We want a robot that sits at an ordinary electronic organ and plays it the way a person does: it reads the sheet music in front of it with a camera, and plays with ten fingers and both feet. It's a research machine that will also be shown to the public. We need one this year and no series after it. It's a premium job, so quality comes before cost, but an ordinary machine shop has to be able to make it.

The organ stays as it is. An octave on the keyboards is 164 mm wide. A key takes about 2 N, travels 10 mm, and chords use all five fingers of a hand. For the fast repeats one finger should manage 15 strikes a second. A pedal takes about 25 N. Each hand has to get to 650 mm from its shoulder. The robot must read an A4 page at 1 m. It should be life-size and sit where the organist sits. It needn't walk, so it can have its own bench, up to 1.4 m wide, with the power supplies and drive electronics inside. The computers that read the score stand elsewhere. The platform takes 220 kg for the lot. Power is one normal 230 V, 16 A socket.

People will stand right next to it. If somebody hits the stop, or the mains fails, the arms and legs must stay up and not drop on anyone, and we must still be able to free a trapped person. It also has to stay upright if someone shoves it with 300 N at shoulder height. The floor is concrete.

## Design

**What the music asks of the joints**

An octave has seven white keys, so a key is 164 / 7 = 23.4 mm wide, and the fingers stand 23.5 mm apart. Each finger spreads, strikes and curls. The thumb sweeps and strikes. That makes 14 axes a hand. An arm needs seven to place and turn the hand freely. A leg needs four: hip swivel, hip pitch, knee and ankle. Two sides of 7 + 14 + 4 give 50 driven axes. The head is aimed once by a handle and held by friction.

The worst arm load is the arm itself, held out straight. I put an arm at about 13 kg with its centre 0.2 m from the shoulder: 13 x 9.81 x 0.2 = 26 N m.

**Where 28 finger motors can go**

A finger motor with its gearhead is 28 mm across and weighs 270 g. Fourteen in a forearm add 3.8 kg at 0.38 m, or 14 N m. The shoulder would then need 40 N m, more than the 35 its drive gives. So the finger motors sit on the trunk, 24 on the back and four on the belly, and pull pairs of 0.8 mm steel wires through lined sheaths.

Friction is the price. The motor's 1.15 N m on a 30 mm drum pulls 77 N, and the slack spring adds 3 N. A sheath that turns through 900 degrees, with a friction of 0.055, passes 0.42 of that. The returning wire drags back 7 N. About 26 N remains on an 8.5 mm radius: 0.22 N m. Of the striking levers the thumb's is the longest, at 85 mm, and still gives 2.6 N. Each sheath ends on the link just before its joint, so spreading a finger doesn't pull its other wires.

**Limb joints: motors beside the axis**

All limb joints use strain-wave gears of 100 to 1. A planetary gear with 10 arc minutes of play at the shoulder would let a fingertip 726 mm away wander 2 mm.

A motor in line with its gear is simplest, but at the hip that makes 92 + 92 = 184 mm. The hip axis is 122 mm from the centre and the column takes 50 of that, so the motor would hit the column or stick out sideways. Most motors therefore lie parallel to their joint and drive it through a 1:1 toothed belt. Arm twist and ankle have room along the limb, so their motors sit straight on the gear. The ankle's torque then goes down the shin by a rod and through a pair of mitre gears.

| Joint | Motor | Continuous torque | Estimated need |
|---|---|---|---|
| Shoulder pitch and lift | 110 W | 35 N m | 26 N m |
| Elbow | 80 W | 19.6 N m | 8 N m (4 kg at 0.2 m) |
| Wrist flex | 15 W | 2.4 N m | 2 N m (10 N at 0.2 m) |
| Hip pitch, knee bent | 110 W | 35 N m | 24 N m (7 kg at 0.35 m) |
| Ankle | 30 W | 7 N m | 3.2 N m (25 N at 128 mm) |

Elbow, knee, wrist, shoulder lift and hip pitch are forks, carried on both sides. Shoulder pitch, hip swivel and the twists can only be held from one end, so each runs on a preloaded pair of angular contact bearings. In the shoulder drum their lines of load meet the axis 74 mm apart.

**Materials for a lot of one**

Carbon-fibre limbs would be lighter, but they need moulds for a single robot, and the shoulder has its margin without them. Housings, cheeks and plates are 6061 aluminium. Shafts are C45 steel. Finger links and palm boxes are phenolic laminate, about half as dense as aluminium, because they hang at the end of the arm.

Round housings are turned, with their bores cut first. Housings with feet or ledges are milled. Flat cheeks are laser-cut, and their seats, slots and holes are machined. Only the thigh's, with threads and dowels in their lower edge, are milled all over. The thigh shells are spun, the one process here that needs a form tool.

The bearing pairs need the closest fit. Spacers are ground to the measured lip of their housing, and shaft ends to the measured stack, so each set stays together. Column and spine are sawn tubes whose dowel spacing scatters, so one dowel of each pair enters a round hole and the other a slot.

**The bench as seat, cabinet and ballast**

A separate cabinet would leave a tall robot on a light stand. Instead, a welded frame of 30 mm tube with 1.5 mm panels carries the column and holds the electronics low down. Two racks take 25 motor cards each, at 18 mm pitch. Three supplies feed limbs, fingers and logic separately.

Either of the two stop buttons opens both monitored channels, which drop two contactors in series. Either contactor cuts the motors and the brakes' supply. Fourteen power-off brakes hold shoulders, arm twists, elbows, hips and knees. A small battery can open one brake at a time to free someone.

**Wires that cross moving joints**

Motor leads follow their limb in loops. Every moving link that carries leads has a clip slightly smaller than its bundle, so no pull reaches a plug. The finger sheaths hang in a wide loop behind the elbow, which bending draws in. The robot's leads enter the bench through a split grommet behind the column.

**Assembly and service**

1. Weld and paint the frame, anchor it to the floor, then fit electronics, column and panels.
2. Build pelvis, spine and both legs as one unit, and lower it onto the column's dowels. Each gear unit is built aside first.
3. Add the chest with the shoulder drives, then neck and head.
4. Hang the arms, complete with their hands, and fit the wire drives.
5. Take the back panel off again to lay and clip the leads. Set the wires and close the bench.

Only the gear's pulley has flanges, so a belt slides onto the motor's pulley, and the motor is drawn back in slots. A finger wire ends in a ball in its pulley and can be changed with all joint pins in place.

**Check against the brief**

- Octave of 164 mm: met, finger pitch 23.5 mm.
- 2 N a key, five at once: to be tested. The sums above give 2.6 N at the thumb, but if the sheaths' friction is 0.07 instead of 0.055, only about 1.8 N remains, and the wire drums have to be smaller.
- 15 strikes a second: to be tested. Ten millimetres of key is 7.5 degrees, and a reversal loses about 2.7. Ten degrees in 33 ms is 300 degrees a second on average, against 1,270 available. The motor's own inertia will decide, and has to be worked out before release.
- Pedal, 25 N: met, 7 / 0.128 = 55 N under the ball of the foot.
- Reach, 650 mm: met, 265 + 225 + 36 + 200 = 726 mm.
- A4 at 1 m: to be tested. The 55 mm lens draws the page 55 / 945 = 0.058 times its size, or 12.2 x 17.3 mm, so the camera has a sensor of 15.6 x 23.4 mm. Its 3,000 points then span 402 mm, which is 0.13 mm a point.
- Bench width, 1.4 m: met, 1,266 mm over the screw heads.
- Mass, 220 kg: estimated at 188 kg, to be weighed. The new brakes, covers and stops still have to be added.
- 230 V, 16 A: not shown yet. The 3,400 / 230 = 14.8 A with all motors at their rating is an estimate, and the eight new brakes come on top. The supplies' losses have to be worked out, and the controller must cap the total as well as share out the peaks.
- Limbs stay up: missed, because only 14 of the 22 limb joints have brakes. The shoulder's brake holds 0.9 x 100 = 90 N m. Forearm twists, wrists and ankles have no brakes and can sag. Most brakes hold through a belt, so a broken belt would release that joint. Shoulders, elbows, hip pitch and knees need the brake on the gear's input shaft, with a sensor that closes it if the belt breaks; this widens the joints. Forearm twists, wrists and ankles need brakes too, for which elbows and shins have to make room, and the release switch and the brakes' fuse must serve 22.
- Shove of 300 N: met only once an M10 anchor is set in the floor at each back foot, which has a lug for it. Free-standing, it tips at an estimated 200 N. The anchors take the remaining 120 N m or so over 458 mm, about 270 N together.
- Freeing a trapped person: not shown yet. The battery opens the 14 braked joints, one at a time, with the limb held by hand. The other joints have no brakes and have to be pushed. The force to turn each joint, braked or not, through its gear, against a motor that its card shorts, has to be worked out.
- People right next to it: missed while it plays. Most belts, the wire drums and the ankles' mitre gears run open, so visitors need a barrier. To do without it, all of these need closed covers, and the limbs a monitored limit on speed and force. That limit has to be worked out and tested by measuring contact forces, and may slow the playing. Shoulder pitch and lift and the hips have no hard stops, and need them so that a control fault can't swing a limb past its range into someone; the stops' strength has to be worked out.
- Life-size: met, 1,890 mm tall with straight legs.
- Organ left as it is: met, nothing is fixed to it.
- Sitting where the organist sits: to be tested at the organ, because the heights of its keyboards and pedals aren't given. The buyer has to supply them before release.
- Electronics in the bench: met, with three supplies and 50 cards.
- Ordinary machine shop: met, except that the thigh shells go to a spinner and the cards to a board maker.
- One robot this year: not shown, delivery times have to be asked of the suppliers.
- Cost: not costed.

Also open:

- The bench limits the hips. The controller has to keep the thighs above 67 degrees, or 72 once they swivel by more than 10, and the new hip stops have to back up the 67; a fixed stop can't follow the swivel.
- Wrists and ankles have no hard stops, and need them too.
- At the ankle's peak torque, the pinion's bearing is close to its static rating, with about 1.2 of 1.27 kN. It needs a larger bearing or a lower torque limit.

The model that follows doesn't have the new brakes, covers, hard stops or speed and force limit yet. All of them hold up its release; only the limit's values are settled on the finished robot, behind the barrier.

design.py (build123d, millimetres) builds the pieces and their assembly, and ends with product, the parts list, where each made piece names the folder of its shop programs. Its other words: bodies: what moves as one, the first standing still; joins: how the copies of a body hold; joints: a tree, each at 0 in the pose drawn; stops: copies that meet at the end of a range; couples: gears, screws, belts and cables; cables: drawn only; order: each copy with the way it comes from, and how far; show: about six seconds of the product at work; yearly: how many are made in a year; spec: the ratings, loads, sizes and flows of such a product; drives: what moves each axis; tools: tool points with their payload. Part 1 of 6:

FILE: design.py
"""WABOT-2: a seated organ-playing humanoid with 50 driven axes, on its bench. Left and right are the robot's own."""

import math
from collections import defaultdict, namedtuple
from contextlib import contextmanager
from functools import partial

from build123d import *


# ---- Skeleton
SHOULDER_Z, SHOULDER_X, HIP_X = 1215, 230, 122
UPPER_ARM, FOREARM, WRIST = 265, 225, 36
HIP_DROP, THIGH, SHIN, ANKLE_HEIGHT = 520, 395, 405, 80
SIDES = {"left": 1, "right": -1}
# Each axis: its least and greatest angle from a limb that hangs straight, and its angle as the robot sits. The shoulder's lift ends
# where the cradle nears the pitch flange and the lift motor. Arm twist, elbow, forearm twist and knee end on hard stops.
# While the robot is on its bench, the controller keeps the thighs above 67 for the seat, and above 72 once they swivel by more than 10;
# a lowered thigh's knee under 93 for the front panel; and the swivel within 20 inward for the column. The ranges are those of the axes alone
AXES = {"shoulder pitch": (-50, 180, 0), "shoulder lift": (-20, 150, 8), "arm twist": (-110, 80, 0), "elbow": (0, 140, 21), "forearm twist": (-85, 85, 0),
        "wrist sway": (-45, 45, 0), "wrist flex": (-85, 85, -14), "spread": (-30, 30, 0), "strike": (-15, 45, 0), "curl": (0, 90, 15),
        "thumb sweep": (-52, 78, 0), "thumb strike": (0, 40, 5), "hip swivel": (-35, 35, -2), "hip pitch": (0, 100, 67.5), "knee": (0, 110, 67.5), "ankle": (-30, 30, -9)}

# ---- Screws: pitch, clearance hole, and the head of ISO 4762. On the robot they are of class 12.9, and all go in with medium threadlocker.
PITCH = {2: 0.4, 2.5: 0.45, 3: 0.5, 4: 0.7, 5: 0.8, 6: 1, 8: 1.25, 10: 1.5, 12: 1.75}
CLEAR = {2: 2.4, 2.5: 2.9, 3: 3.4, 4: 4.5, 5: 5.5, 6: 6.6, 8: 9, 10: 11}
HEAD = {2: 3.8, 2.5: 4.5, 3: 5.5, 4: 7, 5: 8.5, 6: 10, 8: 13, 10: 16}
PLAY, LEAD_IN = 0.04, 0.5  # off a pilot's diameter; chamfer at seats and shaft ends
# Only one ring of a bearing is pressed; the other slides into place, and is set in retaining compound unless its fork has to come apart
OUTER_PRESS, INNER_PRESS, INPUT_PRESS, RING_PLAY = 0.012, 0.01, 0.006, 0.02  # seats M7, journals k5, input shafts k5; sliding rings
DOWEL_PLAY = 0.02  # dowels of ISO 2338 are pressed into one piece, and the other is reamed so much larger
DOWEL_SLOT_PLAY, DOWEL_SLIDE = 0.05, 1  # a milled slot is so much wider than its dowel, and so much longer than wide
CLIP_T, CLIP_W, CLIP_TAB, CLIP_POST, CLIP_STUD = 1.2, 10, 8, 30, 6  # P-clips for leads and sheaths

# ---- Ball bearings of ISO 15, deep-groove with C3 clearance, and angular contact of 25 degrees (series 718): bore, outside, width
BEARINGS = {"683": (3, 7, 3), "686": (6, 13, 5), "688": (8, 16, 5), "6900": (10, 22, 6), "6801": (12, 21, 5), "6802": (15, 24, 5),
            "6805": (25, 37, 7), "6806": (30, 42, 7), "6808": (40, 52, 7), "71805": (25, 37, 7), "71806": (30, 42, 7), "71808": (40, 52, 7)}
# An overhung link turns on a matched angular contact pair, back to back and without play. The outer rings bear on the housing's lip, and the inner rings on a spacer
# that is ground to the lip's measured width. The journal's end is ground PINCH short of this stack as measured, so the retainer clamps it before it seats on the shaft.
# The pairs' lines of load meet the axis 24, 40 and 74 apart; a forearm held out tilts 0.15 mrad, which is 0.06 at the fingertips and 0.005 at the gear's teeth
PAIRS, PRELOAD, PINCH, JOURNAL_RELIEF = {"6805": "71805", "6806": "71806", "6808": "71808"}, 200, 0.02, 0.4
JOURNAL_STOCK, RUN_OUT, RUN_OUT_W = 0.15, 0.6, 1.5  # left on that end for the grinder; the wheel's run-out in the cup's pilot: off its diameter, and wide

# ---- Strain wave sets of 100 to 1: ring (circular spline), cup (flexspline) and wave generator, with what is built round them
RATIO = 100
Gear = namedtuple("Gear", "size ring ring_w ring_pcd ring_m screws teeth_d cup boss boss_t boss_bore boss_pcd boss_m boss_screws hub hub_h cover neck neck_h "
                          "bearing input_bearing trunnion rated peak grams")
GEAR_20 = Gear(20, 70, 7.5, 62, 3, 12, 50.8, 21.5, 32, 4, 16, 24, 5, 8, 19, 4.5, 7, 25, 9, "6808", "688", "6805", 40, 82, (130, 56, 84))
GEAR_17 = Gear(17, 60, 6.5, 54, 3, 12, 43.2, 21.5, 27, 4, 11, 19, 5, 6, 19, 4.5, 7, 25, 9, "6806", "688", "6805", 24, 54, (75, 35, 50))
GEAR_14 = Gear(14, 50, 6, 44, 3, 6, 35.6, 18.5, 23, 3, 11, 17, 3, 6, 15, 4.5, 6, 18, 6, "6805", "686", None, 7.8, 28, (45, 20, 28))
GEAR_8 = Gear(8, 30, 4, 25.5, 2, 6, 20.3, 15, 13, 2, 5, 9, 2, 6, 9, 3.5, 5, 12, 7, "6802", "683", "6801", 2.4, 4.8, (12, 5, 8))
RETAINER_T, CUP_WASHER_T, SPIGOT, CHEEK_GAP = 2, 2, 3, 1.5
CUP_ROOM, LEAST_LIP = 1.5, 1.5  # under a cup, and the thinnest lip behind an output bearing

# A gear unit lies along z: 0 is its input face, -length the face of its output flange. "paired" units carry their link on two bearings of their own.
Unit = namedtuple("Unit", "name gear length paired flange flange_t pcd m pilot")
DRUM_UNIT = Unit("Drum", GEAR_20, 107, True, 88, 8, 74, 6, 20)
LIFT_UNIT = Unit("Lift", GEAR_20, 53, False, 70, 7, 56, 5, 20)
HIP_UNIT = Unit("Hip", GEAR_20, 91.5, False, 70, 7, 56, 5, 20)
TWIST_UNIT = Unit("Twist", GEAR_17, 75, True, 70, 7, 48, 5, 20)
HINGE_UNIT = Unit("Hinge", GEAR_17, 74.5, False, 68, 7, 48, 5, 20)
FOREARM_UNIT = Unit("Forearm", GEAR_14, 56, True, 56, 6, 36, 4, 16)
ANKLE_UNIT = Unit("Ankle", GEAR_14, 64, True, 30, 14, 0, 0, 0)
SWAY_UNIT = Unit("Sway", GEAR_8, 52.5, False, 28, 5, 22, 3, 10)
FLEX_UNIT = Unit("Flex", GEAR_8, 86.5, False, 28, 5, 22, 3, 10)
# Hard stops: a pin in the housing's nose runs in a relief of the output flange. The pin's radius, and the middle of each axis's relief
RELIEFS = {TWIST_UNIT: (30.5, {"arm twist": 90}), HINGE_UNIT: (30, {"elbow": 90, "knee": 270}), FOREARM_UNIT: (24, {"forearm twist": 0})}
STOP_PIN, STOP_PIN_L, STOP_REACH, STOP_PLAY = 4, 16, 5, 0.2
STOP_SEAT = STOP_PIN - 0.03  # reamed undersize: nothing but its press fit holds the pin

# ---- DC servomotors: rated torque in N m and speed without load
# A motor's face has threads on two circles: pcd for a cover, the first at the angle clock, and belt_pcd for a belt drive
Motor = namedtuple("Motor", "name d length tail shaft shaft_l pilot pcd clock belt_pcd m screws torque rpm grams")
MOTOR_L = Motor("Servo 110 W", 60, 92, 18, 8, 24, 24, 0, 0, 50, 4, 4, 0.5, 3000, 1400)
MOTOR_M = Motor("Servo 80 W", 46, 92, 34, 8, 20, 20, 32, 45, 40, 3, 4, 0.28, 4000, 760)
MOTOR_S = Motor("Servo 30 W", 36, 66, 14, 6, 17, 16, 26, 0, 30, 3, 2, 0.1, 4500, 300)
MOTOR_XS = Motor("Servo 15 W", 26, 50, 10, 3, 21, 10, 0, 0, 18, 2, 2, 0.035, 5000, 120)
MOTOR_WIRE = Motor("Finger motor", 28, 85, 14, 6, 21, 16, 22, 90, 0, 3, 2, 1.15, 120, 270)
BRAKED, SIDE_SOCKET = (MOTOR_L, MOTOR_M), (MOTOR_L, MOTOR_S)
ENCODER_D, ENCODER_L = 28, 19  # of the 80 W motor, behind its brake
PILOT_H, FLAT, GEAR_EFFICIENCY = 1.5, 0.5, 0.7


def polar(r, angle):
    return r * math.cos(math.radians(angle)), r * math.sin(math.radians(angle))


def circle_of(d, count, start=45):
    return [polar(d / 2, start + 360 * k / count) for k in range(count)]


def corners(x, y):
    return [(x, y), (-x, y), (-x, -y), (x, -y)]


# ---- Toothed belts, 6 wide, between pulleys of equal teeth. Only the gear's pulley has flanges: the belt is hooked over it, and slides onto the
# motor's from its end. The motor is then drawn back in its slots and clamped; a key reaches its screws beside the belt, or through the sway pulley's holes
Pulley = namedtuple("Pulley", "name pitch teeth bore boss flange set_screw hole_d holes", defaults=(0, ()))
PULLEY_L, PULLEY_M = Pulley("Large pulley", 3, 36, 8, 10.5, 39, (4, 12)), Pulley("Hinge pulley", 3, 32, 8, 10.5, 35, (4, 10), 6, circle_of(19, 4))
PULLEY_S = Pulley("Forearm pulley", 3, 24, 6, 8, 27, (3, 6))
PULLEY_SWAY, PULLEY_FLEX = Pulley("Sway pulley", 2, 44, 3, 4.2, 32, (3, 10)), Pulley("Flex pulley", 2, 20, 3, 4.2, 18, (3, 4))
KEY_HOLE = 4.5  # in the sway motor's pulley
PULLEY_BOSS, PULLEY_H, BELT_W, BELT_PLANE = 3, 12, 6, 7.5
BELT_SLIDE, WRIST_SLIDE = 3, 1.5
Belt = namedtuple("Belt", "name pulley span")
BELT_L, BELT_ELBOW, BELT_KNEE = Belt("Belt 312", PULLEY_L, 102), Belt("Belt 252", PULLEY_M, 78), Belt("Belt 222", PULLEY_M, 63)
BELT_FOREARM, BELT_SWAY, BELT_FLEX = Belt("Belt 180", PULLEY_S, 54), Belt("Belt 284", PULLEY_SWAY, 98), Belt("Belt 160", PULLEY_FLEX, 60)


# ---- Bench: a welded frame under screwed panels
BENCH_W, BENCH_FRONT, BENCH_BACK, BENCH_LOW, BENCH_TOP, PANEL = 1260, -106.5, 353.5, 50, 640, 1.5
RIVET_NUT = (5, 7, 10)  # thread, outside and length
TUBE, TUBE_WALL, SEAT_RAIL_H, FOOT_PLATE, FOOT_PLATE_T = 30, 2, 50, 70, 12  # frame
FRAME_X, FRAME_FRONT, FRAME_BACK = BENCH_W / 2 - PANEL - TUBE / 2, BENCH_FRONT + PANEL + TUBE / 2, BENCH_BACK - PANEL - TUBE / 2
FRAME_LOW, FRAME_TOP, FRAME_MID = BENCH_LOW + FOOT_PLATE_T, BENCH_TOP - PANEL, (BENCH_FRONT + BENCH_BACK) / 2
LONG_RAIL, SIDE_RAIL = 2 * FRAME_X - TUBE, FRAME_BACK - FRAME_FRONT - TUBE
WELL_X, WELL_Z, WELL_BACK, WELL_R = 277, 578, 140, 20
WELL_RAIL_X = WELL_X + PANEL + 2 + TUBE / 2  # rails carry the top all round the two fields beside the well
WELL_RAIL, TOP_RAIL, STUB_POST = SIDE_RAIL + TUBE, FRAME_X - WELL_RAIL_X - TUBE, BENCH_TOP - WELL_Z - TUBE
NOTCH_LEFT, NOTCH_RIGHT, NOTCH_Z, NOTCH_R = -347, 490, 151, 35
MID_RAIL_Z, SEAT_RAIL_Y, SEAT_PLATE_Z, SEAT_PLATE_W, SEAT_PLATE_T = 249, 110, 537, 240, 15
SEAT_RAIL_Z = WELL_Z - PANEL - SEAT_RAIL_H / 2
POST_SCREWS_Z, MID_SCREWS_X, PAN_SCREWS_X, KICK_SCREWS_X = (75, 343, 611), (-200, 200), (-235, 235), (-330, 70, 470)
TOP_SCREWS_Y = (-170, 170)
GRILLE_W, GRILLE_H, GRILLE_T, GRILLE_X, GRILLE_Z = 476, 147, 3, 315, 357
GRILLE_ROWS, GRILLE_ROW_PITCH, GRILLE_SLOT, GRILLE_BAY, GRILLE_POST, GRILLE_RIB = 9, 15.5, 9.5, 146, 10, 4
GRILLE_SCREWS = corners(GRILLE_W / 2 - 10, 50)
FOOT_INSET, FRONT_FOOT_INSET, FOOT_NUT_H = 48, 15, 6
ANCHOR_LUG = 64  # a push of about 200 N at the shoulders would tip the bench forward: each back foot has a lug for an M10 floor anchor
# Motor leads are screened and made for flexing. With a brake: 2 x 0.75 mm2 for the motor and 6 x 0.14 for brake and encoder. Without: 2 x 0.34 and 4 x 0.14
CABLE_SLOT_Y, CABLE_SLOT, LEAD_D, THIN_LEAD_D, CAMERA_CABLE_D = 230, (190, 60), 6.5, 4.5, 12
LEAD_HOLES = [(13 + 9 * (k // 3), 10 * ((k + 1) % 3 - 1)) for k in range(24, -1, -1)]  # in each half of the grommet that closes the slot, from its end inward
LEAD_RAIL_Y = CABLE_SLOT_Y + 13.5 + TUBE / 2  # the leads are tied to it
SHELF_T, SHELF_Z = 2, MID_RAIL_Z + TUBE / 2
SHELF_SCREWS = corners(400, (FRAME_BACK - FRAME_FRONT) / 2)
CARD_L, CARD_H, CARD_T, CARD_PITCH, CARDS, CARD_GROOVE = 100, 80, 1.6, 18, 25, 2.5
# One board, fitted to suit its motor: a slow fuse in amps that the stalled motor's current more than doubles, and shunts in milliohms that set the trip just over its peak
Card = namedtuple("Card", "name fuse shunt amps")
CARD_L_MOTOR, CARD_M_MOTOR = Card("Axis card", 4, 15, 3.3), Card("Medium axis card", 3, 20, 2.4)
CARD_S_MOTOR, CARD_XS_MOTOR = Card("Small axis card", 1.25, 50, 1), Card("Wrist axis card", 0.5, 120, 0.4)
MOTOR_CARDS = {MOTOR_L: CARD_L_MOTOR, MOTOR_M: CARD_M_MOTOR, MOTOR_S: CARD_S_MOTOR, MOTOR_WIRE: CARD_S_MOTOR, MOTOR_XS: CARD_XS_MOTOR}
LIMB_MOTORS = {"hip swivel": MOTOR_L, "hip pitch": MOTOR_L, "knee": MOTOR_M, "ankle": MOTOR_S, "shoulder pitch": MOTOR_L, "shoulder lift": MOTOR_L, "arm twist": MOTOR_M,
               "elbow": MOTOR_M, "forearm twist": MOTOR_S, "wrist sway": MOTOR_XS, "wrist flex": MOTOR_XS}
RACK_MOTORS = [*LIMB_MOTORS.values()] + [MOTOR_WIRE] * (CARDS - len(LIMB_MOTORS))  # from the middle of the bench outward
# The leads that each clip grips. Every link that moves has one, and a lead's first clip is on the link that carries its motor, so no pull reaches a plug
ARM_LEADS, LEG_LEADS = ("wrist flex", "wrist sway", "forearm twist", "elbow", "arm twist", "shoulder lift"), ("ankle", "knee")
GRIPS = {"wrist": ARM_LEADS[:1], "forearm": ARM_LEADS[:2], "ledge": ARM_LEADS[2:3], "upper arm": ARM_LEADS[:4], "cradle": ARM_LEADS[:5], "yoke": ARM_LEADS, "stand": ARM_LEADS,
         "back": ("shoulder pitch",), "shin": LEG_LEADS[:1], "knee": LEG_LEADS, "thigh": LEG_LEADS, "hip": ("hip pitch",)}
GRIP = 0.2  # each clip's bore is the next whole size that is so much under its bundle
GUIDE_L, GUIDE_W, GUIDE_T, RACK_X, RACK_Y = 490, 106, 10, 315, -10
RACK_POSTS, RACK_POST_L, KEEPER_SCREWS_X = corners(235, 40), CARD_H - 2 * CARD_GROOVE + 0.4, (-153, 153)
# Length, width, height and place of each supply
SUPPLIES = {"Motor supply": (278, 178, 63, (-440, 240)), "Finger supply": (295, 127, 41, (440, 255)), "Control supply": (215, 115, 30, (165, 265))}
SUPPLY_SCREWS, SWITCHGEAR_SCREWS, TERMINAL = corners(75, 25), [(0, 30), (0, -30)], 7
# On the shelf, clear of the cards' way out
SWITCHGEAR = {"Contactor-1": (-225, 275), "Contactor-2": (-143, 275), "Precharge unit-1": (-62, 275), "Safety relay-1": (10, 275), "Fuse block-1": (0, 165),
              "Shunt regulator-1": (0, 20), "Release battery-1": (-195, 183), "Earth bar-1": (-285, 225)}
# The cards of a rack that share a fuse and a return wire; and the amps of all fuses
CARD_GROUPS = {"leg": range(0, 4), "arm": range(4, 11), "first fingers": range(11, 18), "last fingers": range(18, 25)}
FUSES = {f"{side} {group}": 10 if "fingers" in group else 15 for group in CARD_GROUPS for side in SIDES} | {"shunt regulator": 20, "brakes": 3, "logic": 5, "fans and coil": 2}
FUSE_PITCH, FUSE_ROWS, EARTH_WAYS, EARTH_PITCH = 13, 56, 12, 8
# Units with two rows of screw terminals: width, height, and the circuits that pass from one row to the other
RELAYS = {"Contactor": (72, 100, ("limbs", "fingers", "brakes", "mirror", "coil")), "Precharge unit": (72, 80, ("limbs", "fingers", "ready", "mirror", "coil")),
          "Safety relay": (45, 110, ("supply", "first loop", "second loop", "start", "first output", "second output"))}
RELAY_L, RELAY_ROWS, RELAY_STEP, BATTERY = 100, 80, 60, (130, 70, 40)
BATTERY_WAYS = {"charge": -12, "minus": 0, "out": 12}
FANS_X, FAN_Z, FAN_SCREWS = (-315, 315), 440, corners(52.5, 52.5)
INLET_AT, STOP_AT, START_AT, PENDANT_AT, HOST_AT = (-520, 430), (520, 480), (450, 480), (520, 410), (0, 430)
SELECTOR_AT, RELEASE_AT = (-100, 480), (-170, 480)  # they free one brake at a time
INLET_W, INLET_H, INLET_SCREWS = 35, 60, [(-24, 0), (24, 0)]
PENDANT, PENDANT_H, PENDANT_LIES = 68, 53, (-330, 430)  # a second stop button, which goes to the organ while the robot plays
STUD = 4
# Where each panel has its flush earth stud, and the seat plate the frame's earth screw
EARTH_AT = {"Back panel": (-470, 380), "Front panel": (-120, 500), "Side panel": (0, 480), "Top panel": (-450, 235), "Seat pan": (-170, 40),
            "Shelf": (-108, 152), "Seat plate": (-100, 60)}
CARD_SOCKETS = {"supply": -24.5, "motor": 5, "bus": 29.5}  # along its rear edge
RELEASE_PIN = 3.75  # the last of the bus socket's four
SUPPLY_PINS = {name: 5.08 * (k - 1.5) for k, name in enumerate(("drive", "return", "logic", "brake"))}

# ---- Trunk; heights count from the shoulder axis, but the column's and its collar's from the floor
COLUMN_D, COLUMN_BORE, COLUMN_FOOT_Z, COLLAR_D, COLLAR_TOP, COLLAR_SCREW_Z = 100, 80, 570, 110, 605, 592
SOCKET_D, SOCKET_T, SOCKET_BORE, SOCKET_SCREWS, COLUMN_SCREWS = 148, 12, 60, circle_of(130, 4), circle_of(90, 6, 30)
COLUMN_DOWELS, SPINE_DOWELS, CHEST_DOWELS_Y = circle_of(90, 2, 60), circle_of(62, 2, 20), (-33, 33)
PELVIS_Z, PELVIS_T, PELVIS_FRONT, PELVIS_BACK, HIP_DRUM_D = -336, 10, -100, 200, 143
COLUMN_L = SHOULDER_Z + PELVIS_Z - PELVIS_T - COLUMN_FOOT_Z
DRUM_SPIGOT, DRUM_SCREWS = 76, circle_of(98, 4)
DRUM_OUTPUT_SCREWS = corners(*polar(DRUM_UNIT.pcd / 2, 70))  # they pass beside the hip's gear, and over and under the cradle
SPINE_D, SPINE_BORE, SPINE_TOP, SPINE_SCREWS, SPINE_WINDOW = 80, 50, -78, circle_of(65, 4), (22, -95)
GUSSET_T, GUSSET_FOOT_X, GUSSET_SCREW_Z = 10, 50, 30
CHEST_X, CHEST_T, CHEST_TOP, CHEST_BLOCK_T, CHEST_Y, CHEST_SCREWS_Y = 34, 10, 75, 15, 52, (-42, 42)
BREAST_Y, BREAST_T, BREAST_SCREWS_X = 76, 6, (-12, 12)
NECK_COLLAR_H, NECK_Z, NECK_EYE_D, NECK_W, PLATFORM_Z, PLATFORM_T = 35, 146, 38, 82, 215, 15
NECK_ROOF, NECK_STOP = 26, 21  # the eye's square top meets the roof of its slot at 19 degrees of tilt either way
SLEEVE_BORE, SLEEVE_L, DISC_D, DISC_BORE, DISC_T, DISC_CONE = 21, 20, 20, 10.2, 1.1, 0.11  # disc springs DIN 2093 A 20: their free cone of 0.45 is pressed to a quarter
PLATFORM_SCREWS, HANDLE_AT, HANDLE_DROOP = [(x, y + 4) for x, y in corners(30, 14)], (36, 186), 20
HANDLE_D, HANDLE_L, HANDLE_SOCKET, GRIP_SOCKET = 10, 245, 22, 40
HEAD_W, HEAD_FRONT, HEAD_BACK, HEAD_BASE_Z, SHELL_Z, HEAD_TOP = 132, -90, 150, PLATFORM_Z + PLATFORM_T, 279, 490
SHELL_T, SHELL_BEND, HEAD_SIDE_T, BROW, NAPE, HEAD_FLOOR, CHIN_R = 1.5, 2, 2, (22, 40), (40, 40), 10, 12
HEAD_INSIDE, HEAD_LIP = HEAD_W - 2 * HEAD_SIDE_T, 14
HEAD_LOW_SCREWS, HEAD_TOP_SCREWS, HEAD_END_SCREWS_X = [(-68, SHELL_Z + 7), (126, SHELL_Z + 7)], [(-42, 479), (102, 479)], (-40, 40)
LENS_Z, LENS_D, LENS_L, CAMERA_SCREWS = 398, 74, 82, [(0, -60), (0, 100)]
HOOD_Z, HOOD_SCREWS_Z, HOOD_HOLE, LENS_HOLE = 320, (30, 62), 18, 66
GLAND, GLAND_PITCH, GLAND_THREAD, GLAND_H = 20, 1.5, 6, 22  # cable gland of EN 62444
LENS_RING, LENS_RIBS, THUMB_SCREW_AT = (64.5, 78), 40, (0, 54)

# ---- Wire drives of the fingers: 4 on the belly, 24 in stepped rows on the back
DRIVE_W, DRIVE_T, DRIVE_TOP, DRIVE_BAR, WIRE_PLANE, WIRE_DRUM_D, RACK_T = 45, 5, 48, 12, 11, 30, 5
BELLY_DRIVES = [(73, -203), (54, -302), (-82, -191), (-77, -309)]
BELLY_SCREWS_X = (-95, 0, 95)
ROW_Y, ROW_STEP, ROW_Z, ROW_DROP, ROWS, ROW_PITCH, ROW_BELOW = 140, 18, -100, 66, 4, 46, 20
STAND_X, STAND_T, STAND_FEET_Y = 143, 8, (140, 184)
ROW_SCREWS = corners(STAND_X, 12)
# Each wire lies NIPPLE_WRAP degrees round its drum and ends in a crimped ball of 3. This lies on the pitch line, in a hole from the drum's back that crosses the groove:
# the wire pulls it straight against both flanges, the groove is too narrow to let it out, and the bracket closes the hole
ADJUSTER_L, DRUM_FLANGE, DRUM_T, NIPPLE_WRAP, NIPPLE_HOLE = 14, 36, 9, 65, 3.2
# The wires are set to 7.5 N, with both sheaths hard on their seats. When a wire's tension falls to FOLLOWER newtons, a light spring lifts its sheath and takes up the slack
FOLLOWER, FOLLOWER_TRAVEL = 3, 8
STAND_CLIPS = {"stand": (132, -126), "back": (132, -176)}

PLATE_T, BASE_T = 8, 12
YOKE_X, YOKE_H, YOKE_R, YOKE_BACK, YOKE_CORNER, YOKE_SCREWS_Z = SHOULDER_X - (CHEST_X + CHEST_T - SPIGOT + DRUM_UNIT.length), 44, 63, 44, (50, 75), (-36, 0, 36)
CRADLE_Y, CRADLE_X, CRADLE_Z, CRADLE_SCREWS_X, CRADLE_MOUNT = 28, 50, 74, (-36, 36), corners(42, 13)
YOKE_DOWELS_Z, CRADLE_DOWELS_X, FORK_DOWELS_Y, WRIST_DOWELS, HAND_DOWELS = (-24, 24), (-45, 45), (-26.5, 26.5), [(0, 44), (0, 74)], corners(28, 13)
ELBOW_JACKS, THIGH_JACKS = [(2, 42)], [(36, 0), (20, -30), (-20, -30), (-36, 0)]  # short screws close the threads by which these cheeks are jacked off
FORK_CLIP_X, YOKE_CLIP, CRADLE_CLIP, ELBOW_CLIP, LEDGE_CLIP, WRIST_CLIP, SWAY_CLIP = 8, (-36, 24), (22, -68), (30, 30), (58, -41), (0, 60), (-23.5, 0)
LIFT_Y = CRADLE_Y + PLATE_T + LIFT_UNIT.length
YOKE_FRONT = LIFT_Y - SPIGOT
LIFT_MOTOR_ANGLE, LIFT_SCREWS, TRUNNION_SCREWS, GUARD_SCREWS = 117, circle_of(86, 6, 30), circle_of(52, 4), circle_of(103, 3, 57)
GUARD_D, GUARD_H, GUARD_RING, GUARD_EYE = 122, 20, (82, 68), 24
FORK_X, FORK_Y, FORK_SCREWS_Y = (HINGE_UNIT.length + CHEEK_GAP) / 2, 31, (-20, 20)
ELBOW_FORK, ELBOW_R, ELBOW_MOTOR_ANGLE, HINGE_R = UPPER_ARM - CRADLE_Z - TWIST_UNIT.length, 50, 71, 34
FOREARM_UNIT_Z, FOREARM_SPIGOT, FOREARM_MOUNT, BELT_WELL, BELT_WELL_W, BELT_ROOF = 52, 56, circle_of(65, 4), 21, 37, 4
FOREARM_TUBE_Z, FOREARM_TUBE_L, FOREARM_D, FOREARM_BORE, FOREARM_FLOOR = FOREARM_UNIT_Z + FOREARM_UNIT.length, 79, 62, 46, 5
WRIST_Y, WRIST_DISC, WRIST_PLATE_T, WRIST_BACK_T, WRIST_R = (SWAY_UNIT.length + CHEEK_GAP) / 2, 95, 6, 4, WRIST / 2
WRIST_SCREWS, WRIST_FEET, FLEX_MOTOR_ANGLE, FLEX_EAR_T = [(x, y + 60) for x, y in corners(9.5, 12)], corners(23, 13.5), 36, 4
HAND_X, HAND_FORK, HAND_FORK_R, HAND_FOOT_T, HAND_FOOT, HAND_BLEND = (FLEX_UNIT.length + CHEEK_GAP) / 2, 42, 17, 5, 26, 3.2
HAND_SCREWS = corners(24, 7)
PALM_W, PALM_L, PALM_H, PALM_WALL, PALM_SIDE, PALM_OFFSET, PALM_BACK_T = 100, 70, 34, 3, 6, 12, 5
PALM_SCREWS, PALM_WINDOW, WINDOW_PITCH, PALM_STEP, PALM_MOUTH = corners((PALM_W - PALM_SIDE) / 2, 9), (34, 26, 34), 43, 36, 95
ANCHOR_Z, ANCHOR_T, ANCHOR_WINDOW, ANCHOR_EAR, ANCHOR_SCREWS = 47, 6, (88, 20.4), (16, 19), [(-4.5, -62), (4.5, -62)]
FINGER_PITCH, KNUCKLE_Z, KNUCKLE_L, LINK_L, LINK_FORK, BLADE_L, FINGER_D, BLADE_T, PIN = 23.5, 63.5, 19, 36, 11, 38, 12, 4, 3
# Each axis has two wires of 7 x 49 strands, in PTFE-lined sheaths. Each is threaded through a hole across the groove of the joint's pulley, whose pitch diameter is 21 wires,
# until the ball of 2 on its end lies in that hole, shut in by both flanges. The groove is over two wires deep. A worn wire is drawn out the same way, and all pins stay in
WIRE_D, WIRE_HOLE, SHEATH_D, SHEATH_SEAT, GROOVE, BALL_HOLE, BALLS_APART = 0.8, 1.2, 2, 2.2, 1.1, 2.1, 3.3
SHEATH_BUNDLE = circle_of(2.3, 3) + circle_of(6.2, 9) + circle_of(10.3, 16)  # an arm's 28 sheaths, packed in three rings
WIRE_R, FINGER_PULLEY_D, FINGER_PULLEY_T, KEY, KEY_R, BLADE_KEY_ANGLE, FINGER_PLAY = 8.5, 20, 3, 2, 4, 45, 0.15
LINK_SIDES, LINK_LUG = (-5.6, 8.4), (8, 21.4)
FINGERS = {"index": -1.5, "middle": -0.5, "ring": 0.5, "little": 1.5}
THUMB_W, THUMB_Z, THUMB_BLOCK_L, THUMB_DROP, THUMB_L, THUMB_POST, THUMB_HEAD = 20, 48, 58, 14, 83, 8, 32
THUMB_X = PALM_OFFSET - PALM_W / 2 - THUMB_W / 2
THUMB_SCREWS, THUMB_LUG, PAD_D, PAD_L, PAD_WALL = [(0, 9), (0, -9)], (22, 8), 8.5, 17, 2
THUMB_COLLAR_D, THUMB_COLLAR_H, SWEEP_R, SWEEP_PLANE, COLLAR_SCREW = 18, 9, 7.5, 2.5, 6

# ---- Leg
HIP_X_INNER, HIP_R = (HIP_UNIT.length + CHEEK_GAP) / 2, 62
HIP_FOOT = HIP_DROP + PELVIS_Z - PELVIS_T + SPIGOT - DRUM_UNIT.length
HIP_PLATE_SCREWS = [polar(55, 0), polar(56, 17), polar(56, -17)]
HIP_SCREW_SEAT, CAP_DOWELS_Y, SHIN_WINDOW, SHIN_PIN_Z, HIP_CLIP, SHIN_CLIP = 53, (-10, 10), 22, 7, (BELT_L.span + 14, 28), (39, 14)
THIGH_TOP, THIGH_END, THIGH_D, THIGH_END_D, THIGH_WALL, THIGH_CORNER, THIGH_HOLE = 75, 294, 136, 103, 2, 5, 20
THIGH_SLOPE = (THIGH_D - THIGH_END_D) / 2 / (THIGH_END - THIGH_TOP)
CAP_T, CAP_H, CAP_SCREW_Z, CAP_SCREWS = 8, 24, 15, [(way * (HIP_X_INNER + PLATE_T / 2), y) for way in (1, -1) for y in (-20, 0, 20)]
KNEE_FORK, KNEE_R, KNEE_FOOT, KNEE_SCREWS = THIGH - THIGH_END, 42, 52, corners(20, 20)
SHIN_D, SHIN_WALL, SHIN_FLOOR, CALF_Z, SHIN_TUBE_Z, SHIN_TUBE_END, SHIN_TUBE_D, SHIN_TUBE_WALL, SHIN_LAP = 100, 3, 6, 133, 272, 372, 60, 2, 14
ANKLE_X, ANKLE_R, ANKLE_PLUG_H, ANKLE_SHAFT = 23, 18, 10.5, 10
ANKLE_BEARING = "6900"  # at the pinion and in both cheeks
# The plug carries the pinion's bearing, and both cheeks on two dowels each, which take 950 N at the peak torque. Packs of shims lie on both sides of the pinion's bearing and
# between the hubs and the cheeks' bearings: leaves of 0.05 are moved from one side to the other until the cones of the mitre gears meet
ANKLE_SCREWS_Y, ANKLE_DOWELS_Y, SHIM_D, SHIM_T = (-5.5, 5.5), (-13, 13), 12.5, 0.5
MITRE_TEETH, MITRE_MODULE, MITRE_BACK, MITRE_FACE = 20, 1.5, 22, 6
CROSS_PIN, MITRE_PIN_Z = 3, MITRE_BACK - 3.5  # spring pins carry the ankle's torque
FOOT_W, FOOT_SIDE_T, SOLE_T, SOLE_PLATE_T, HEEL, BALL, TOE = 80, 4, 3, 8, 58, -128, -182
HUB_FLANGE, HUB_BOSS, HUB_SCREWS, HUB_PIN_X, HUB_END = 33, 16, circle_of(25, 4), 43.5, 48
INSTEP_AT, INSTEP_SLOPE, INSTEP_T = (-42, -10), 15, 6
FOOT_HOLES, SOLE_SCREWS_Y, INSTEP_SCREWS = [(35, -48, 24), (-50, -45, 34), (-92, -49, 26), (-128, -54, 16)], (-112, 40), (14, 106)
ROD_D, ROD_SOCKET, ROD_FLOAT, TANG, TANG_L, TANG_PLAY = 12, 12, 1, 6, 8, 0.03  # the rod's tang floats in the gear's output, so the shin's length doesn't move the pinion
ROD_TOP = CALF_Z + ANKLE_UNIT.length - ROD_SOCKET
ROD_L = SHIN - ROD_TOP - 12

STANDING, HANGING = (Align.CENTER, Align.CENTER, Align.MIN), (Align.CENTER, Align.CENTER, Align.MAX)
FROM_EDGE = (Align.CENTER, Align.MIN)
X, Y, Z = Vector(1, 0, 0), Vector(0, 1, 0), Vector(0, 0, 1)
CENTRE = [(0, 0)]


# ================================================================ Features that many pieces share
def facing(origin, z, x):
    """A frame at origin, with its z and x along these directions."""
    return Location(Plane(origin, x_dir=x, z_dir=z))


def top(z):
    return Pos(0, 0, z)


def bottom(z):
    """A face that looks down; patterns on it keep their x."""
    return facing((0, 0, z), -Z, X)


def around(r, z, angle):
    """A spot on a round wall, looking outward."""
    return facing((*polar(r, angle), z), (*polar(1, angle), 0), Z)


def section(*points):
    """Half of a turned piece, from (diameter, z) corners; a third number chamfers that corner."""
    spots, outline = [Vector(p[0] / 2, p[1]) for p in points], []
    for k, point in enumerate(points):
        here = spots[k]
        outline += [here + (other - here).normalized() * point[2] for other in (spots[k - 1], spots[(k + 1) % len(spots)])] if len(point) > 2 else [here]
    with BuildSketch(Plane.XZ) as sketch:
        Polygon(*outline, align=None)
    return sketch.sketch


def holes(face, points, d, depth):
    with Locations(face), Locations(*points):
        Cylinder(d / 2, depth, align=HANGING, mode=Mode.SUBTRACT)


def tapped(face, points, m, depth):
    """Blind threads, with the core drilled three pitches further."""
    holes(face, points, m, depth)
    holes(face, points, round(m - PITCH[m], 2), depth + 3 * PITCH[m])


def counterbored(face, points, m, depth):
    holes(face, points, CLEAR[m], depth)
    holes(face, points, HEAD[m] + 0.5, m + 0.2)


def slot_and_hole(face, points, d, depth):
    """Takes two dowels whatever their distance: the reamed hole locates the piece, and the slot, which points at it, clocks it."""
    slot, hole = map(Vector, points)
    holes(face, [hole], d + DOWEL_PLAY, depth)
    with BuildSketch(face) as opening:
        SlotCenterPoint(slot, slot + (hole - slot).normalized() * DOWEL_SLIDE / 2, d + DOWEL_SLOT_PLAY)
    extrude(opening.sketch, amount=-depth, mode=Mode.SUBTRACT)


def motor_screws(motor):
    return circle_of(motor.pcd, motor.screws, motor.clock) if motor.pcd else []


def belt_screws(motor):
    return circle_of(motor.belt_pcd, motor.screws, 90) if motor.belt_pcd else []


def motor_seat(face, motor, depth):
    """Slots along x for a motor's pilot and screws: sliding it tightens the belt."""
    slide = WRIST_SLIDE if motor is MOTOR_XS else BELT_SLIDE
    with BuildSketch(face) as slots:
        SlotCenterToCenter(slide, motor.pilot + 0.2)
        with Locations(*belt_screws(motor)):
            SlotCenterToCenter(slide, CLEAR[motor.m])
    extrude(slots.sketch, amount=-depth, mode=Mode.SUBTRACT)


def seat_d(number):
    return BEARINGS[number][1] - OUTER_PRESS


def slip_d(number):
    return BEARINGS[number][1] + RING_PLAY


def bearing_pocket(face, number, depth, through):
    """A seat with a lip behind it, which touches the outer ring only."""
    outside, lip = seat_d(number), BEARINGS[number][1] - 2.5
    with Locations(face):
        add(revolve(section((0, 0), (outside + 0.8, 0), (outside, -0.4), (outside, -depth), (lip, -depth), (lip, -through), (0, -through)), axis=Axis.Z, mode=Mode.PRIVATE), mode=Mode.SUBTRACT)


def trunnion_seat(face, gear, thickness):
    bearing_pocket(face, gear.trunnion, BEARINGS[gear.trunnion][2] + 1 - CHEEK_GAP, thickness)


def output_holes(face, unit, depth):
    """Where a plate is screwed to a unit's output flange."""
    holes(face, CENTRE, unit.pilot, depth)
    holes(face, circle_of(unit.pcd, 4), CLEAR[unit.m], depth)


def seat_z(gear):
    return -gear.cover - gear.ring_w


def cup_z(gear):
    return seat_z(gear) - gear.cup


def nose_z(unit):
    return unit.flange_t + 1 - unit.length


def ring_screws(gear):
    return circle_of(gear.ring_pcd, gear.screws, 180 / gear.screws)


def cup_screws(gear):
    return circle_of(gear.boss_pcd, gear.boss_screws, 0)


def gear_room(unit):
    """Bores a housing for its ring, cup and output bearings."""
    gear, nose = unit.gear, nose_z(unit)
    outside, width = slip_d(gear.bearing), BEARINGS[gear.bearing][2]
    room, lip = math.ceil(max(gear.teeth_d + 1.2, round(outside) + 1 if unit.paired else 0)), round(outside) - 3
    floor = max(cup_z(gear) - CUP_ROOM, nose + width + LEAST_LIP)
    inner = [(outside, floor), (outside, floor - 0.5 - width), (lip, floor - 0.5 - width)] if unit.paired else [(lip, floor)]
    revolve(section((0, 0), (gear.ring + 2 * LEAD_IN, 0), (gear.ring, -LEAD_IN), (gear.ring, seat_z(gear)), (room, seat_z(gear)), (room, floor), *inner,
                    (lip, nose + width), (outside, nose + width), (outside, nose + LEAD_IN), (outside + 2 * LEAD_IN, nose), (0, nose)), axis=Axis.Z, mode=Mode.SUBTRACT)
    tapped(top(seat_z(gear)), ring_screws(gear), gear.ring_m, 2.5 * gear.ring_m)


def stop_spot(unit, kind, way):
    """Where a stop pin stands in its housing; way is 1 if it runs anticlockwise over the flange as the axis turns forward."""
    (r, middles), (low, high, _) = RELIEFS[unit], AXES[kind]
    return polar(r, middles[kind] - way * (low + high) / 2)


def stop_holes(unit, kind, *ways):
    depth = STOP_PIN_L - STOP_REACH
    holes(top(nose_z(unit) + depth), [stop_spot(unit, kind, way) for way in ways], STOP_SEAT, depth)


def stop_reliefs(unit):
    """Cuts the flange's rim away as far as each axis turns."""
    r, middles = RELIEFS[unit]
    room = STOP_PIN / 2 + STOP_PLAY
    for kind, middle in middles.items():
        half = (AXES[kind][1] - AXES[kind][0]) / 2 + math.degrees(math.asin(room / r))
        with BuildSketch(Plane.XY.offset(-unit.length)) as relief:
            Polygon((0, 0), *[polar(unit.flange, middle + half * k / 2) for k in range(-2, 3)], align=None)
            Circle(r - room, mode=Mode.SUBTRACT)
            fillet([corner for corner in relief.vertices() if math.hypot(corner.X, corner.Y) < r and abs(corner.Y) > 0.001], room)
        extrude(relief.sketch, amount=unit.flange_t, mode=Mode.SUBTRACT)


def shaft_flat(d, low, high, depth=FLAT):
    """The flat on +x that a set screw bears on."""
    with Locations((d / 2 - depth, 0, low)):
        Box(d, d, high - low, align=(Align.MIN, Align.CENTER, Align.MIN), mode=Mode.SUBTRACT)


def cross_hole(z, d=CROSS_PIN):
    """Right through a round piece, along x."""
    with Locations(top(z)):
        Cylinder(d / 2, 100, rotation=(0, 90, 0), mode=Mode.SUBTRACT)


def round_corners(sketch, radius, below=math.inf):
    """Rounds the corners of a sketch's outline, up to the height below."""
    outline = sketch.faces()[0].outer_wire()
    sharp = []
    for vertex in outline.vertices():
        ways = [edge.tangent_at(end) for edge in outline.edges() for end in (0, 1) if (edge @ end - Vector(vertex)).length < 1e-4]
        if abs(ways[0].dot(ways[1])) < 0.999 and vertex.Y < below:
            sharp.append(vertex)
    fillet(sharp, radius)


# ================================================================ Bought parts
def make_cap_screw(m, length):
    with BuildPart() as screw:
        revolve(section((0, m), (HEAD[m], m, m / 10), (HEAD[m], 0), (m, 0), (m, -length), (0, -length)), axis=Axis.Z)
        with BuildSketch(Plane.XY.offset(m)):
            RegularPolygon({2: 1.5, 2.5: 2, 3: 2.5, 4: 3, 5: 4, 6: 5, 8: 6, 10: 8}[m] / 2, 6, major_radius=False)
        extrude(amount=-0.55 * m, mode=Mode.SUBTRACT)
    return screw.part


def make_button_screw(m, length):
    with BuildPart() as screw:
        revolve(section((0, 0.55 * m), (0.78 * m, 0.55 * m), (1.72 * m, 0.22 * m), (1.9 * m, 0.08 * m), (1.9 * m, 0), (m, 0), (m, -length), (0, -length)), axis=Axis.Z)
        with BuildSketch(Plane.XY.offset(0.55 * m)):
            RegularPolygon({3: 2, 4: 2.5, 5: 3}[m] / 2, 6, major_radius=False)
        extrude(amount=-0.35 * m, mode=Mode.SUBTRACT)
    return screw.part


def make_set_screw(m, length):
    with BuildPart() as screw:
        revolve(section((0, 0), (m, 0), (m, -length, 0.12 * m), (0, -length)), axis=Axis.Z)
        with BuildSketch():
            RegularPolygon({2: 0.9, 3: 1.5, 4: 2}[m] / 2, 6, major_radius=False)
        extrude(amount=-0.4 * m, mode=Mode.SUBTRACT)
    return screw.part


def make_tapping_screw(d, length):
    with BuildPart() as screw:
        revolve(section((0, 0.7 * d), (1.9 * d, 0.7 * d, 0.3 * d), (1.9 * d, 0), (d, 0), (d, d - length), (0.3 * d, -length), (0, -length)), axis=Axis.Z)
        with BuildSketch(Plane.XY.offset(0.7 * d)):
            Rectangle(d, 0.2 * d)
            Rectangle(0.2 * d, d)
        extrude(amount=-0.4 * d, mode=Mode.SUBTRACT)
    return screw.part


def make_knurled_pin(d, length):
    with BuildPart() as pin:  # the knurl on its last 3 mm is drawn smooth, at its mean size
        revolve(section((0, 0), (d, 0, d / 10), (d, length - 3.3), (d + 0.08, length - 3), (d + 0.08, length, d / 10), (0, length)), axis=Axis.Z)
    return pin.part


def make_dowel(d, length):
    with BuildPart() as pin:
        revolve(section((0, 0), (d, 0, d / 10), (d, length, d / 10), (0, length)), axis=Axis.Z)
    return pin.part


def make_disc_spring():
    with BuildPart() as disc:
        revolve(section((DISC_D, 0), (DISC_D, DISC_T), (DISC_BORE, DISC_T + DISC_CONE), (DISC_BORE, DISC_CONE)), axis=Axis.Z)
    return disc.part


def make_clip(d):
    with BuildPart() as band:  # the two ends lie on each other under the screw
        with BuildSketch(Plane.XZ):
            with Locations((-CLIP_W / 2, 0)):
                Rectangle(CLIP_W / 2 + CLIP_TAB + d / 2, 2 * CLIP_T, align=(Align.MIN, Align.MIN))
            with Locations((CLIP_TAB + d / 2, CLIP_T + d / 2)):
                Circle(CLIP_T + d / 2)
                Circle(d / 2, mode=Mode.SUBTRACT)
        extrude(amount=CLIP_W / 2, both=True)
        holes(top(2 * CLIP_T), CENTRE, 4.4, 2 * CLIP_T)
    return band.part


def make_clip_post():
    with BuildPart() as post:
        with BuildSketch():
            RegularPolygon(3.5, 6, major_radius=False)
        extrude(amount=CLIP_POST)
        Cylinder(2, CLIP_STUD, align=HANGING)
        holes(top(CLIP_POST), CENTRE, 4, 10)
    return post.part


def make_spring_pin(d, length):
    with BuildPart() as pin:
        revolve(section((0.6 * d, -length / 2), (d, -length / 2, d / 10), (d, length / 2, d / 10), (0.6 * d, length / 2)), axis=Axis.Z)
        Box(d, 0.12 * d, length, align=(Align.MIN, Align.CENTER, Align.CENTER), mode=Mode.SUBTRACT)
    return pin.part


def make_clinch_stud():
    with BuildPart() as stud:  # its head, pressed flush into the sheet, is left out
        revolve(section((0, 0), (STUD, 0), (STUD, 10, 0.48), (0, 10)), axis=Axis.Z)
    return stud.part


def make_washer(bore, outside, thickness):
    with BuildPart() as washer:
        Cylinder(outside / 2, thickness, align=STANDING)
        Hole(bore / 2)
    return washer.part


def make_dome_nut():
    with BuildPart() as nut:
        with BuildSketch():
            RegularPolygon(8, 6, major_radius=False)
        extrude(amount=8)
        revolve(section((0, 8), (15.2, 8), (15.2, 12.4), (13, 16.3), (7.6, 19), (0, 20)), axis=Axis.Z)
        holes(bottom(0), CENTRE, 10, 12)
    return nut.part


def race_d(number):
    bore, outside, _ = BEARINGS[number]
    return bore + min(0.32 * (outside - bore), 3.8)


def make_inner_ring(number):
    bore, _, width = BEARINGS[number]
    return make_washer(bore, race_d(number), width)


def make_outer_ring(number):
    _, outside, width = BEARINGS[number]
    race = race_d(number) + 0.1
    with BuildPart() as ring:
        revolve(section((race, 0.3), (outside - 0.4 * (outside - race), 0.3), (outside - 0.4 * (outside - race), 0), (outside, 0), (outside, width),
                        (outside - 0.4 * (outside - race), width), (outside - 0.4 * (outside - race), width - 0.3), (race, width - 0.3)), axis=Axis.Z)
    return ring.part


def make_gear_ring(gear):
    with BuildPart() as ring:  # its fine teeth are drawn smooth
        revolve(section((gear.teeth_d + 0.1, 0), (gear.ring, 0, LEAD_IN), (gear.ring, gear.ring_w, LEAD_IN), (gear.teeth_d + 0.1, gear.ring_w)), axis=Axis.Z)
        holes(top(gear.ring_w), ring_screws(gear), CLEAR[gear.ring_m], gear.ring_w)
    return ring.part


def make_gear_cup(gear):
    outside, inside, low = gear.teeth_d - 0.3, gear.teeth_d - 1.5, -gear.cup
    with BuildPart() as cup:
        revolve(section((gear.boss_bore, low), (gear.boss, low), (gear.boss, low + 0.5), (outside, low + 0.5, 1.5), (outside, gear.ring_w), (inside, gear.ring_w),
                        (inside, low + 1.1, 1.2), (gear.boss, low + 1.1), (gear.boss, low + gear.boss_t), (gear.boss_bore, low + gear.boss_t)), axis=Axis.Z)
        holes(top(low + gear.boss_t), cup_screws(gear), CLEAR[gear.boss_m], gear.boss_t)
    return cup.part


def wave_screw(gear):
    """Thread and length of the set screw in a wave generator's hub."""
    return (2, 3) if gear is GEAR_8 else (3, 5)

def make_wave_generator(gear):
    bore, plug, race, high = BEARINGS[gear.input_bearing][0], gear.teeth_d - 1.7, 0.82 * gear.teeth_d, gear.ring_w - 0.5
    with BuildPart() as wave:  # the hub lies inside the cup
        revolve(section((bore, -gear.hub_h), (gear.hub, -gear.hub_h), (gear.hub, 0), (plug, 0), (plug, high), (race + 1, high), (race + 1, high - 1), (race - 1, high - 1),
                        (race - 1, high), (bore, high)), axis=Axis.Z)
        holes(around(gear.hub / 2, -gear.hub_h / 2, 0), CENTRE, wave_screw(gear)[0], gear.hub / 2)
    return wave.part


def socket_at(motor):
    """The mouth of the socket for a motor's lead, looking outward."""
    return around((motor.d - 3) / 2, motor.tail / 2 - motor.length, 0) if motor in SIDE_SOCKET else bottom(-motor.length)


def encoder_cap(motor):
    """With the keyed socket for the motor's lead."""
    d, near, far = motor.d - 3, motor.tail - motor.length, -motor.length
    end = [(d, far + ENCODER_L, 1.5), (ENCODER_D, far + ENCODER_L), (ENCODER_D, far, 1.5)] if motor is MOTOR_M else [(d, far, 1.5)]
    revolve(section((0, near), (d, near), *end, (0, far)), axis=Axis.Z)
    with BuildSketch(socket_at(motor)) as socket:
        Rectangle(6, 10)
        with Locations((3, 0)):
            Rectangle(2, 2)
    extrude(socket.sketch, amount=-5, mode=Mode.SUBTRACT)


def make_motor_case(motor):
    low = motor.tail - motor.length
    with BuildPart() as case:
        revolve(section((motor.shaft + 0.2, PILOT_H), (motor.pilot, PILOT_H, 0.3), (motor.pilot, 0), (motor.d, 0, 1), (motor.d, low, 0.5), (0, low), (0, low + 2),
                        (0.6 * motor.d + 1, low + 2), (0.6 * motor.d + 1, -10), (motor.shaft + 0.2, -10)), axis=Axis.Z)
        holes(top(0), motor_screws(motor) + belt_screws(motor), motor.m, 2.5 * motor.m)
        if motor is MOTOR_WIRE:  # gearhead, motor and encoder come in one case
            encoder_cap(motor)
    return case.part


def make_motor_rotor(motor):
    low = motor.tail - motor.length + 2.2
    with BuildPart() as rotor:
        revolve(section((0, low), (0.6 * motor.d, low), (0.6 * motor.d, -10.2), (motor.shaft, -10.2), (motor.shaft, motor.shaft_l, 0.3), (0, motor.shaft_l)), axis=Axis.Z)
        shaft_flat(motor.shaft, 5, motor.shaft_l)
    return rotor.part


def make_motor_encoder(motor):
    with BuildPart() as cap:
        encoder_cap(motor)
    return cap.part


def pitch_r(pulley):
    return pulley.teeth * pulley.pitch / 2 / math.pi


def make_pulley(pulley, flanged=True):
    tip, step = pitch_r(pulley) - 0.13 * pulley.pitch, 360 / pulley.teeth
    root = tip - 0.4 * pulley.pitch
    with BuildPart() as wheel:
        with BuildSketch(Plane.XY.offset(PULLEY_BOSS)):
            Polygon(*[polar(r, (k + part) * step) for k in range(pulley.teeth) for r, part in ((root, -0.2), (root, 0.2), (tip, 0.33), (tip, 0.67))], align=None)
        extrude(amount=PULLEY_H - PULLEY_BOSS)
        Cylinder(pulley.boss / 2, PULLEY_BOSS, align=STANDING)
        if flanged:
            with Locations((0, 0, PULLEY_BOSS), (0, 0, PULLEY_H - 1)):
                Cylinder(pulley.flange / 2, 1, align=STANDING)
        elif pulley is PULLEY_SWAY:
            holes(top(PULLEY_H), belt_screws(MOTOR_XS), KEY_HOLE, PULLEY_H)
        if pulley.holes:
            holes(top(PULLEY_H), pulley.holes, pulley.hole_d, PULLEY_H)
        holes(top(PULLEY_H), CENTRE, pulley.bore, PULLEY_H)
        holes(around(tip, BELT_PLANE, 0), CENTRE, pulley.set_screw[0], tip)
    return wheel.part


def make_belt(belt):
    """Round two pulleys, at the origin and along +x."""
    r, pitch = pitch_r(belt.pulley), belt.pulley.pitch

    def on_loop(s, out):
        """The point s along the pitch line from the far end, and out beyond it."""
        half, s = divmod(s + math.pi * r / 2, math.pi * r + belt.span)
        x, y = polar(r + out, math.degrees(s / r) - 90) if s < math.pi * r else (math.pi * r - s, r + out)
        return (-x, -y) if half % 2 else (belt.span + x, y)

    teeth = belt.pulley.teeth + round(2 * belt.span / pitch)
    with BuildPart() as loop:
        with BuildSketch(Plane.XY.offset(-BELT_W / 2)):
            with Locations((belt.span / 2, 0)):
                SlotCenterToCenter(belt.span, 2 * r + 0.5 * pitch)
            Polygon(*[on_loop((k + part) * pitch, -depth * pitch) for k in range(teeth) for part, depth in ((-0.27, 0.12), (0, 0.48), (0.27, 0.12))], align=None, mode=Mode.SUBTRACT)
        extrude(amount=BELT_W)
    return loop.part


def make_mitre_gear():
    """Straight bevel gear with its apex at the origin and its hub toward +z."""
    cone = MITRE_TEETH * MITRE_MODULE / math.sqrt(2)
    base = math.asin(math.sin(math.pi / 4) * math.cos(math.radians(20)))
    tip, root = math.pi / 4 + math.atan(0.95 * MITRE_MODULE / cone), math.pi / 4 - math.atan(1.25 * MITRE_MODULE / cone)

    def involute(angle):
        angle = max(angle, base)
        return math.degrees(math.acos(math.cos(angle) / math.cos(base)) / math.sin(base) - math.acos(math.tan(base) / math.tan(angle)))

    flank = [(math.tan(a), 85 / MITRE_TEETH + involute(math.pi / 4) - involute(a)) for a in (root, base, math.pi / 4, tip)]
    outline = [polar(r, 360 * k / MITRE_TEETH + a) for k in range(MITRE_TEETH) for r, a in [(r, -a) for r, a in flank] + flank[::-1]]
    heel, toe = cone / math.sqrt(2), (cone - MITRE_FACE) / math.sqrt(2)
    with BuildPart() as gear:
        for z in (toe, heel):
            with BuildSketch(Plane.XY.offset(z)):
                Polygon(*[(x * z, y * z) for x, y in outline], align=None)
        loft(ruled=True)
        with Locations((0, 0, heel)):
            Cylinder(11, MITRE_BACK - heel, align=STANDING)
        holes(top(MITRE_BACK), CENTRE, ANKLE_SHAFT, MITRE_BACK)
        cross_hole(MITRE_PIN_Z)
    return gear.part


def make_adjuster():
    with BuildPart() as barrel:  # the sheath's end slides in the barrel, on the follower spring in its shank
        revolve(section((1.2, -8), (5, -8), (5, 0), (7.5, 0), (7.5, ADJUSTER_L - 4), (5, ADJUSTER_L - 3), (5, ADJUSTER_L), (2.4, ADJUSTER_L), (2.4, 4), (1.2, 4)), axis=Axis.Z)
    return barrel.part


def make_finger_pad():
    with BuildPart() as pad:
        Cylinder(PAD_D / 2, PAD_L, align=STANDING)
        fillet(pad.edges().sort_by(Axis.Z)[0], 3.5)
        chamfer(pad.edges().sort_by(Axis.Z)[-1], 1)
        with Locations((0, 0, PAD_WALL)):
            Box(BLADE_T, BLADE_T, PAD_L, align=STANDING, mode=Mode.SUBTRACT)
    return pad.part


def make_levelling_foot(lug=0):
    with BuildPart() as foot:
        revolve(section((0, 0), (60, 0, 1), (60, 8), (30, 16), (12, 16), (12, 75, 1), (0, 75)), axis=Axis.Z)
        with BuildSketch(Plane.XY.offset(16)):
            RegularPolygon(12, 6, major_radius=False)
        extrude(amount=24)
        if lug:
            with BuildSketch():
                SlotCenterPoint((0, lug / 2), (0, lug), 32)
            extrude(amount=8)
            holes(top(8), [(0, lug)], CLEAR[10], 8)
    return foot.part


def make_supply(name):
    length, width, height, _ = SUPPLIES[name]
    with BuildPart() as supply:
        Box(length, width, height, align=STANDING)
        with Locations((length / 2, 0, height)):
            Box(36, width - 6, 2 * (height - 20), mode=Mode.SUBTRACT)
        holes(top(20), [(length / 2 - 9, 9.5 * k) for k in range(-4, 5)], TERMINAL, 2)  # screw terminals
        holes(top(height), [(-30, 0)], 58, 2)
        holes(bottom(0), SUPPLY_SCREWS, 4, 5)
    return supply.part


def relay_ways(name):
    width, _, ways = RELAYS[name]
    return dict(zip(ways, row_of(len(ways), (width - 2) // len(ways))))


def make_relay(name):
    width, height, ways = RELAYS[name]
    with BuildPart() as relay:
        Box(width, RELAY_L, RELAY_STEP, align=STANDING)
        Box(width, 56, height, align=STANDING)
        holes(top(RELAY_STEP), [(x, y) for x in relay_ways(name).values() for y in row_of(2, RELAY_ROWS)], width / len(ways) / 2, 4)  # screw terminals
        holes(bottom(0), SWITCHGEAR_SCREWS, 4, 8)
    return relay.part


def make_release_battery():
    with BuildPart() as battery:
        Box(*BATTERY, align=STANDING)
        holes(top(BATTERY[2]), [(BATTERY[0] / 2 - 9, y) for y in BATTERY_WAYS.values()], TERMINAL, 4)  # screw terminals
        holes(bottom(0), SWITCHGEAR_SCREWS, 4, 8)
    return battery.part


def row_of(count, pitch):
    return [pitch * (k - (count - 1) / 2) for k in range(count)]


def make_fuse_block():
    with BuildPart() as block:
        Box(FUSE_PITCH * (len(FUSES) + 1), FUSE_ROWS + 20, 20, align=STANDING)
        with Locations(*[(x, 0, 20) for x in row_of(len(FUSES), FUSE_PITCH)]):
            Box(5, 19, 12, align=STANDING)
        holes(top(20), [(x, y) for x in row_of(len(FUSES), FUSE_PITCH) for y in row_of(2, FUSE_ROWS)], TERMINAL, 4)  # screw terminals
        holes(bottom(0), SWITCHGEAR_SCREWS, 4, 8)
    return block.part


def make_shunt_regulator():
    with BuildPart() as shunt:  # burns what the limbs give back as they sink
        Box(100, 110, 20, align=STANDING)
        with Locations(*[(x + 10, 0, 20) for x in row_of(8, 11)]):
            Box(3, 110, 25, align=STANDING)
        holes(top(20), [(-41, -6), (-41, 6)], 6, 4)  # screw terminals
        holes(bottom(0), SWITCHGEAR_SCREWS, 4, 8)
    return shunt.part


def make_earth_bar():
    with BuildPart() as bar:
        Box(12, 104, 16, align=STANDING)
        holes(top(16), [(0, y) for y in row_of(EARTH_WAYS, EARTH_PITCH)], 5, 4)  # screw terminals
        holes(bottom(0), SWITCHGEAR_SCREWS, 4, 8)
    return bar.part


def make_fan_frame():
    with BuildPart() as frame:
        with BuildSketch():
            RectangleRounded(120, 120, 6)
            Circle(57.8, mode=Mode.SUBTRACT)
            with Locations(*FAN_SCREWS):
                Circle(1.9, mode=Mode.SUBTRACT)
        extrude(amount=25)
        with BuildSketch():
            Circle(21)
            Rectangle(118, 5)
            Rectangle(5, 118)
        extrude(amount=3.4)
    return frame.part


def make_fan_rotor():
    with BuildPart() as rotor:
        with Locations((0, 0, 3.4)):
            Cylinder(21, 20, align=STANDING)
        with Locations((0, 0, 14)), PolarLocations(36, 7):
            Box(36, 26, 1.2, rotation=(35, 0, 0))
    return rotor.part


def make_mains_inlet():
    with BuildPart() as inlet:  # IEC 60320 C20, under its circuit breaker
        with BuildSketch():
            RectangleRounded(INLET_W + 4, INLET_H + 4, 2)
            SlotOverall(58, 12)
        extrude(amount=3)
        Box(INLET_W - 0.5, INLET_H - 0.5, 30, align=HANGING)
        with Locations((0, -13, 3)):
            Box(29, 21, 19, align=HANGING, mode=Mode.SUBTRACT)
        with Locations((0, 16, 3)):
            Box(26, 16, 4, align=STANDING)
        holes(top(3), INLET_SCREWS, 3.6, 3)
    return inlet.part


def make_stop_body():
    with BuildPart() as body:  # for a panel hole of 22.3, IEC 60947-5-1
        revolve(section((0, 11), (29.5, 11, 1), (29.5, 0), (22, 0), (22, -13), (19, -13), (19, -45), (0, -45)), axis=Axis.Z)
    return body.part


def make_stop_head():
    with BuildPart() as head:
        revolve(section((0, 11), (18, 11), (18, 20), (40, 20, 1), (40, 30), (32, 37), (0, 39)), axis=Axis.Z)
    return head.part


def make_start_head():
    with BuildPart() as head:
        revolve(section((0, 11), (22, 11), (22, 14, 1), (0, 14)), axis=Axis.Z)
    return head.part


def make_selector_head():
    with BuildPart() as knob:
        revolve(section((0, 11), (26, 11), (26, 16, 1), (0, 16)), axis=Axis.Z)
        with BuildSketch(Plane.XY.offset(16)):
            SlotOverall(22, 7, rotation=90)
        extrude(amount=12)
    return knob.part


def make_pendant_box():
    with BuildPart() as station:
        with BuildSketch():
            RectangleRounded(PENDANT, PENDANT, 6)
        extrude(amount=PENDANT_H)
        chamfer(station.edges().group_by(Axis.Z)[-1], 2)
        with Locations(around(PENDANT / 2, 16, 180)):  # cable gland
            Cylinder(10, 18, align=STANDING)
        holes(around(PENDANT / 2 + 18, 16, 180), CENTRE, 7, 18)
    return station.part


def make_host_socket():
    with BuildPart() as socket:  # keyed, for a panel hole of 22.3
        revolve(section((0, 3), (19, 3), (19, 14), (24, 14, 0.5), (24, 3), (29, 3, 0.5), (29, 0), (22, 0), (22, -13), (19, -13), (19, -22), (0, -22)), axis=Axis.Z)
        with Locations((0, 9.5, 3)):
            Box(2, 3, 11, align=STANDING)
    return socket.part


def make_nut(m, flats, height):
    with BuildPart() as nut:
        with BuildSketch():
            RegularPolygon(flats / 2, 6, major_radius=False)
            Circle(m / 2, mode=Mode.SUBTRACT)
        extrude(amount=height)
    return nut.part
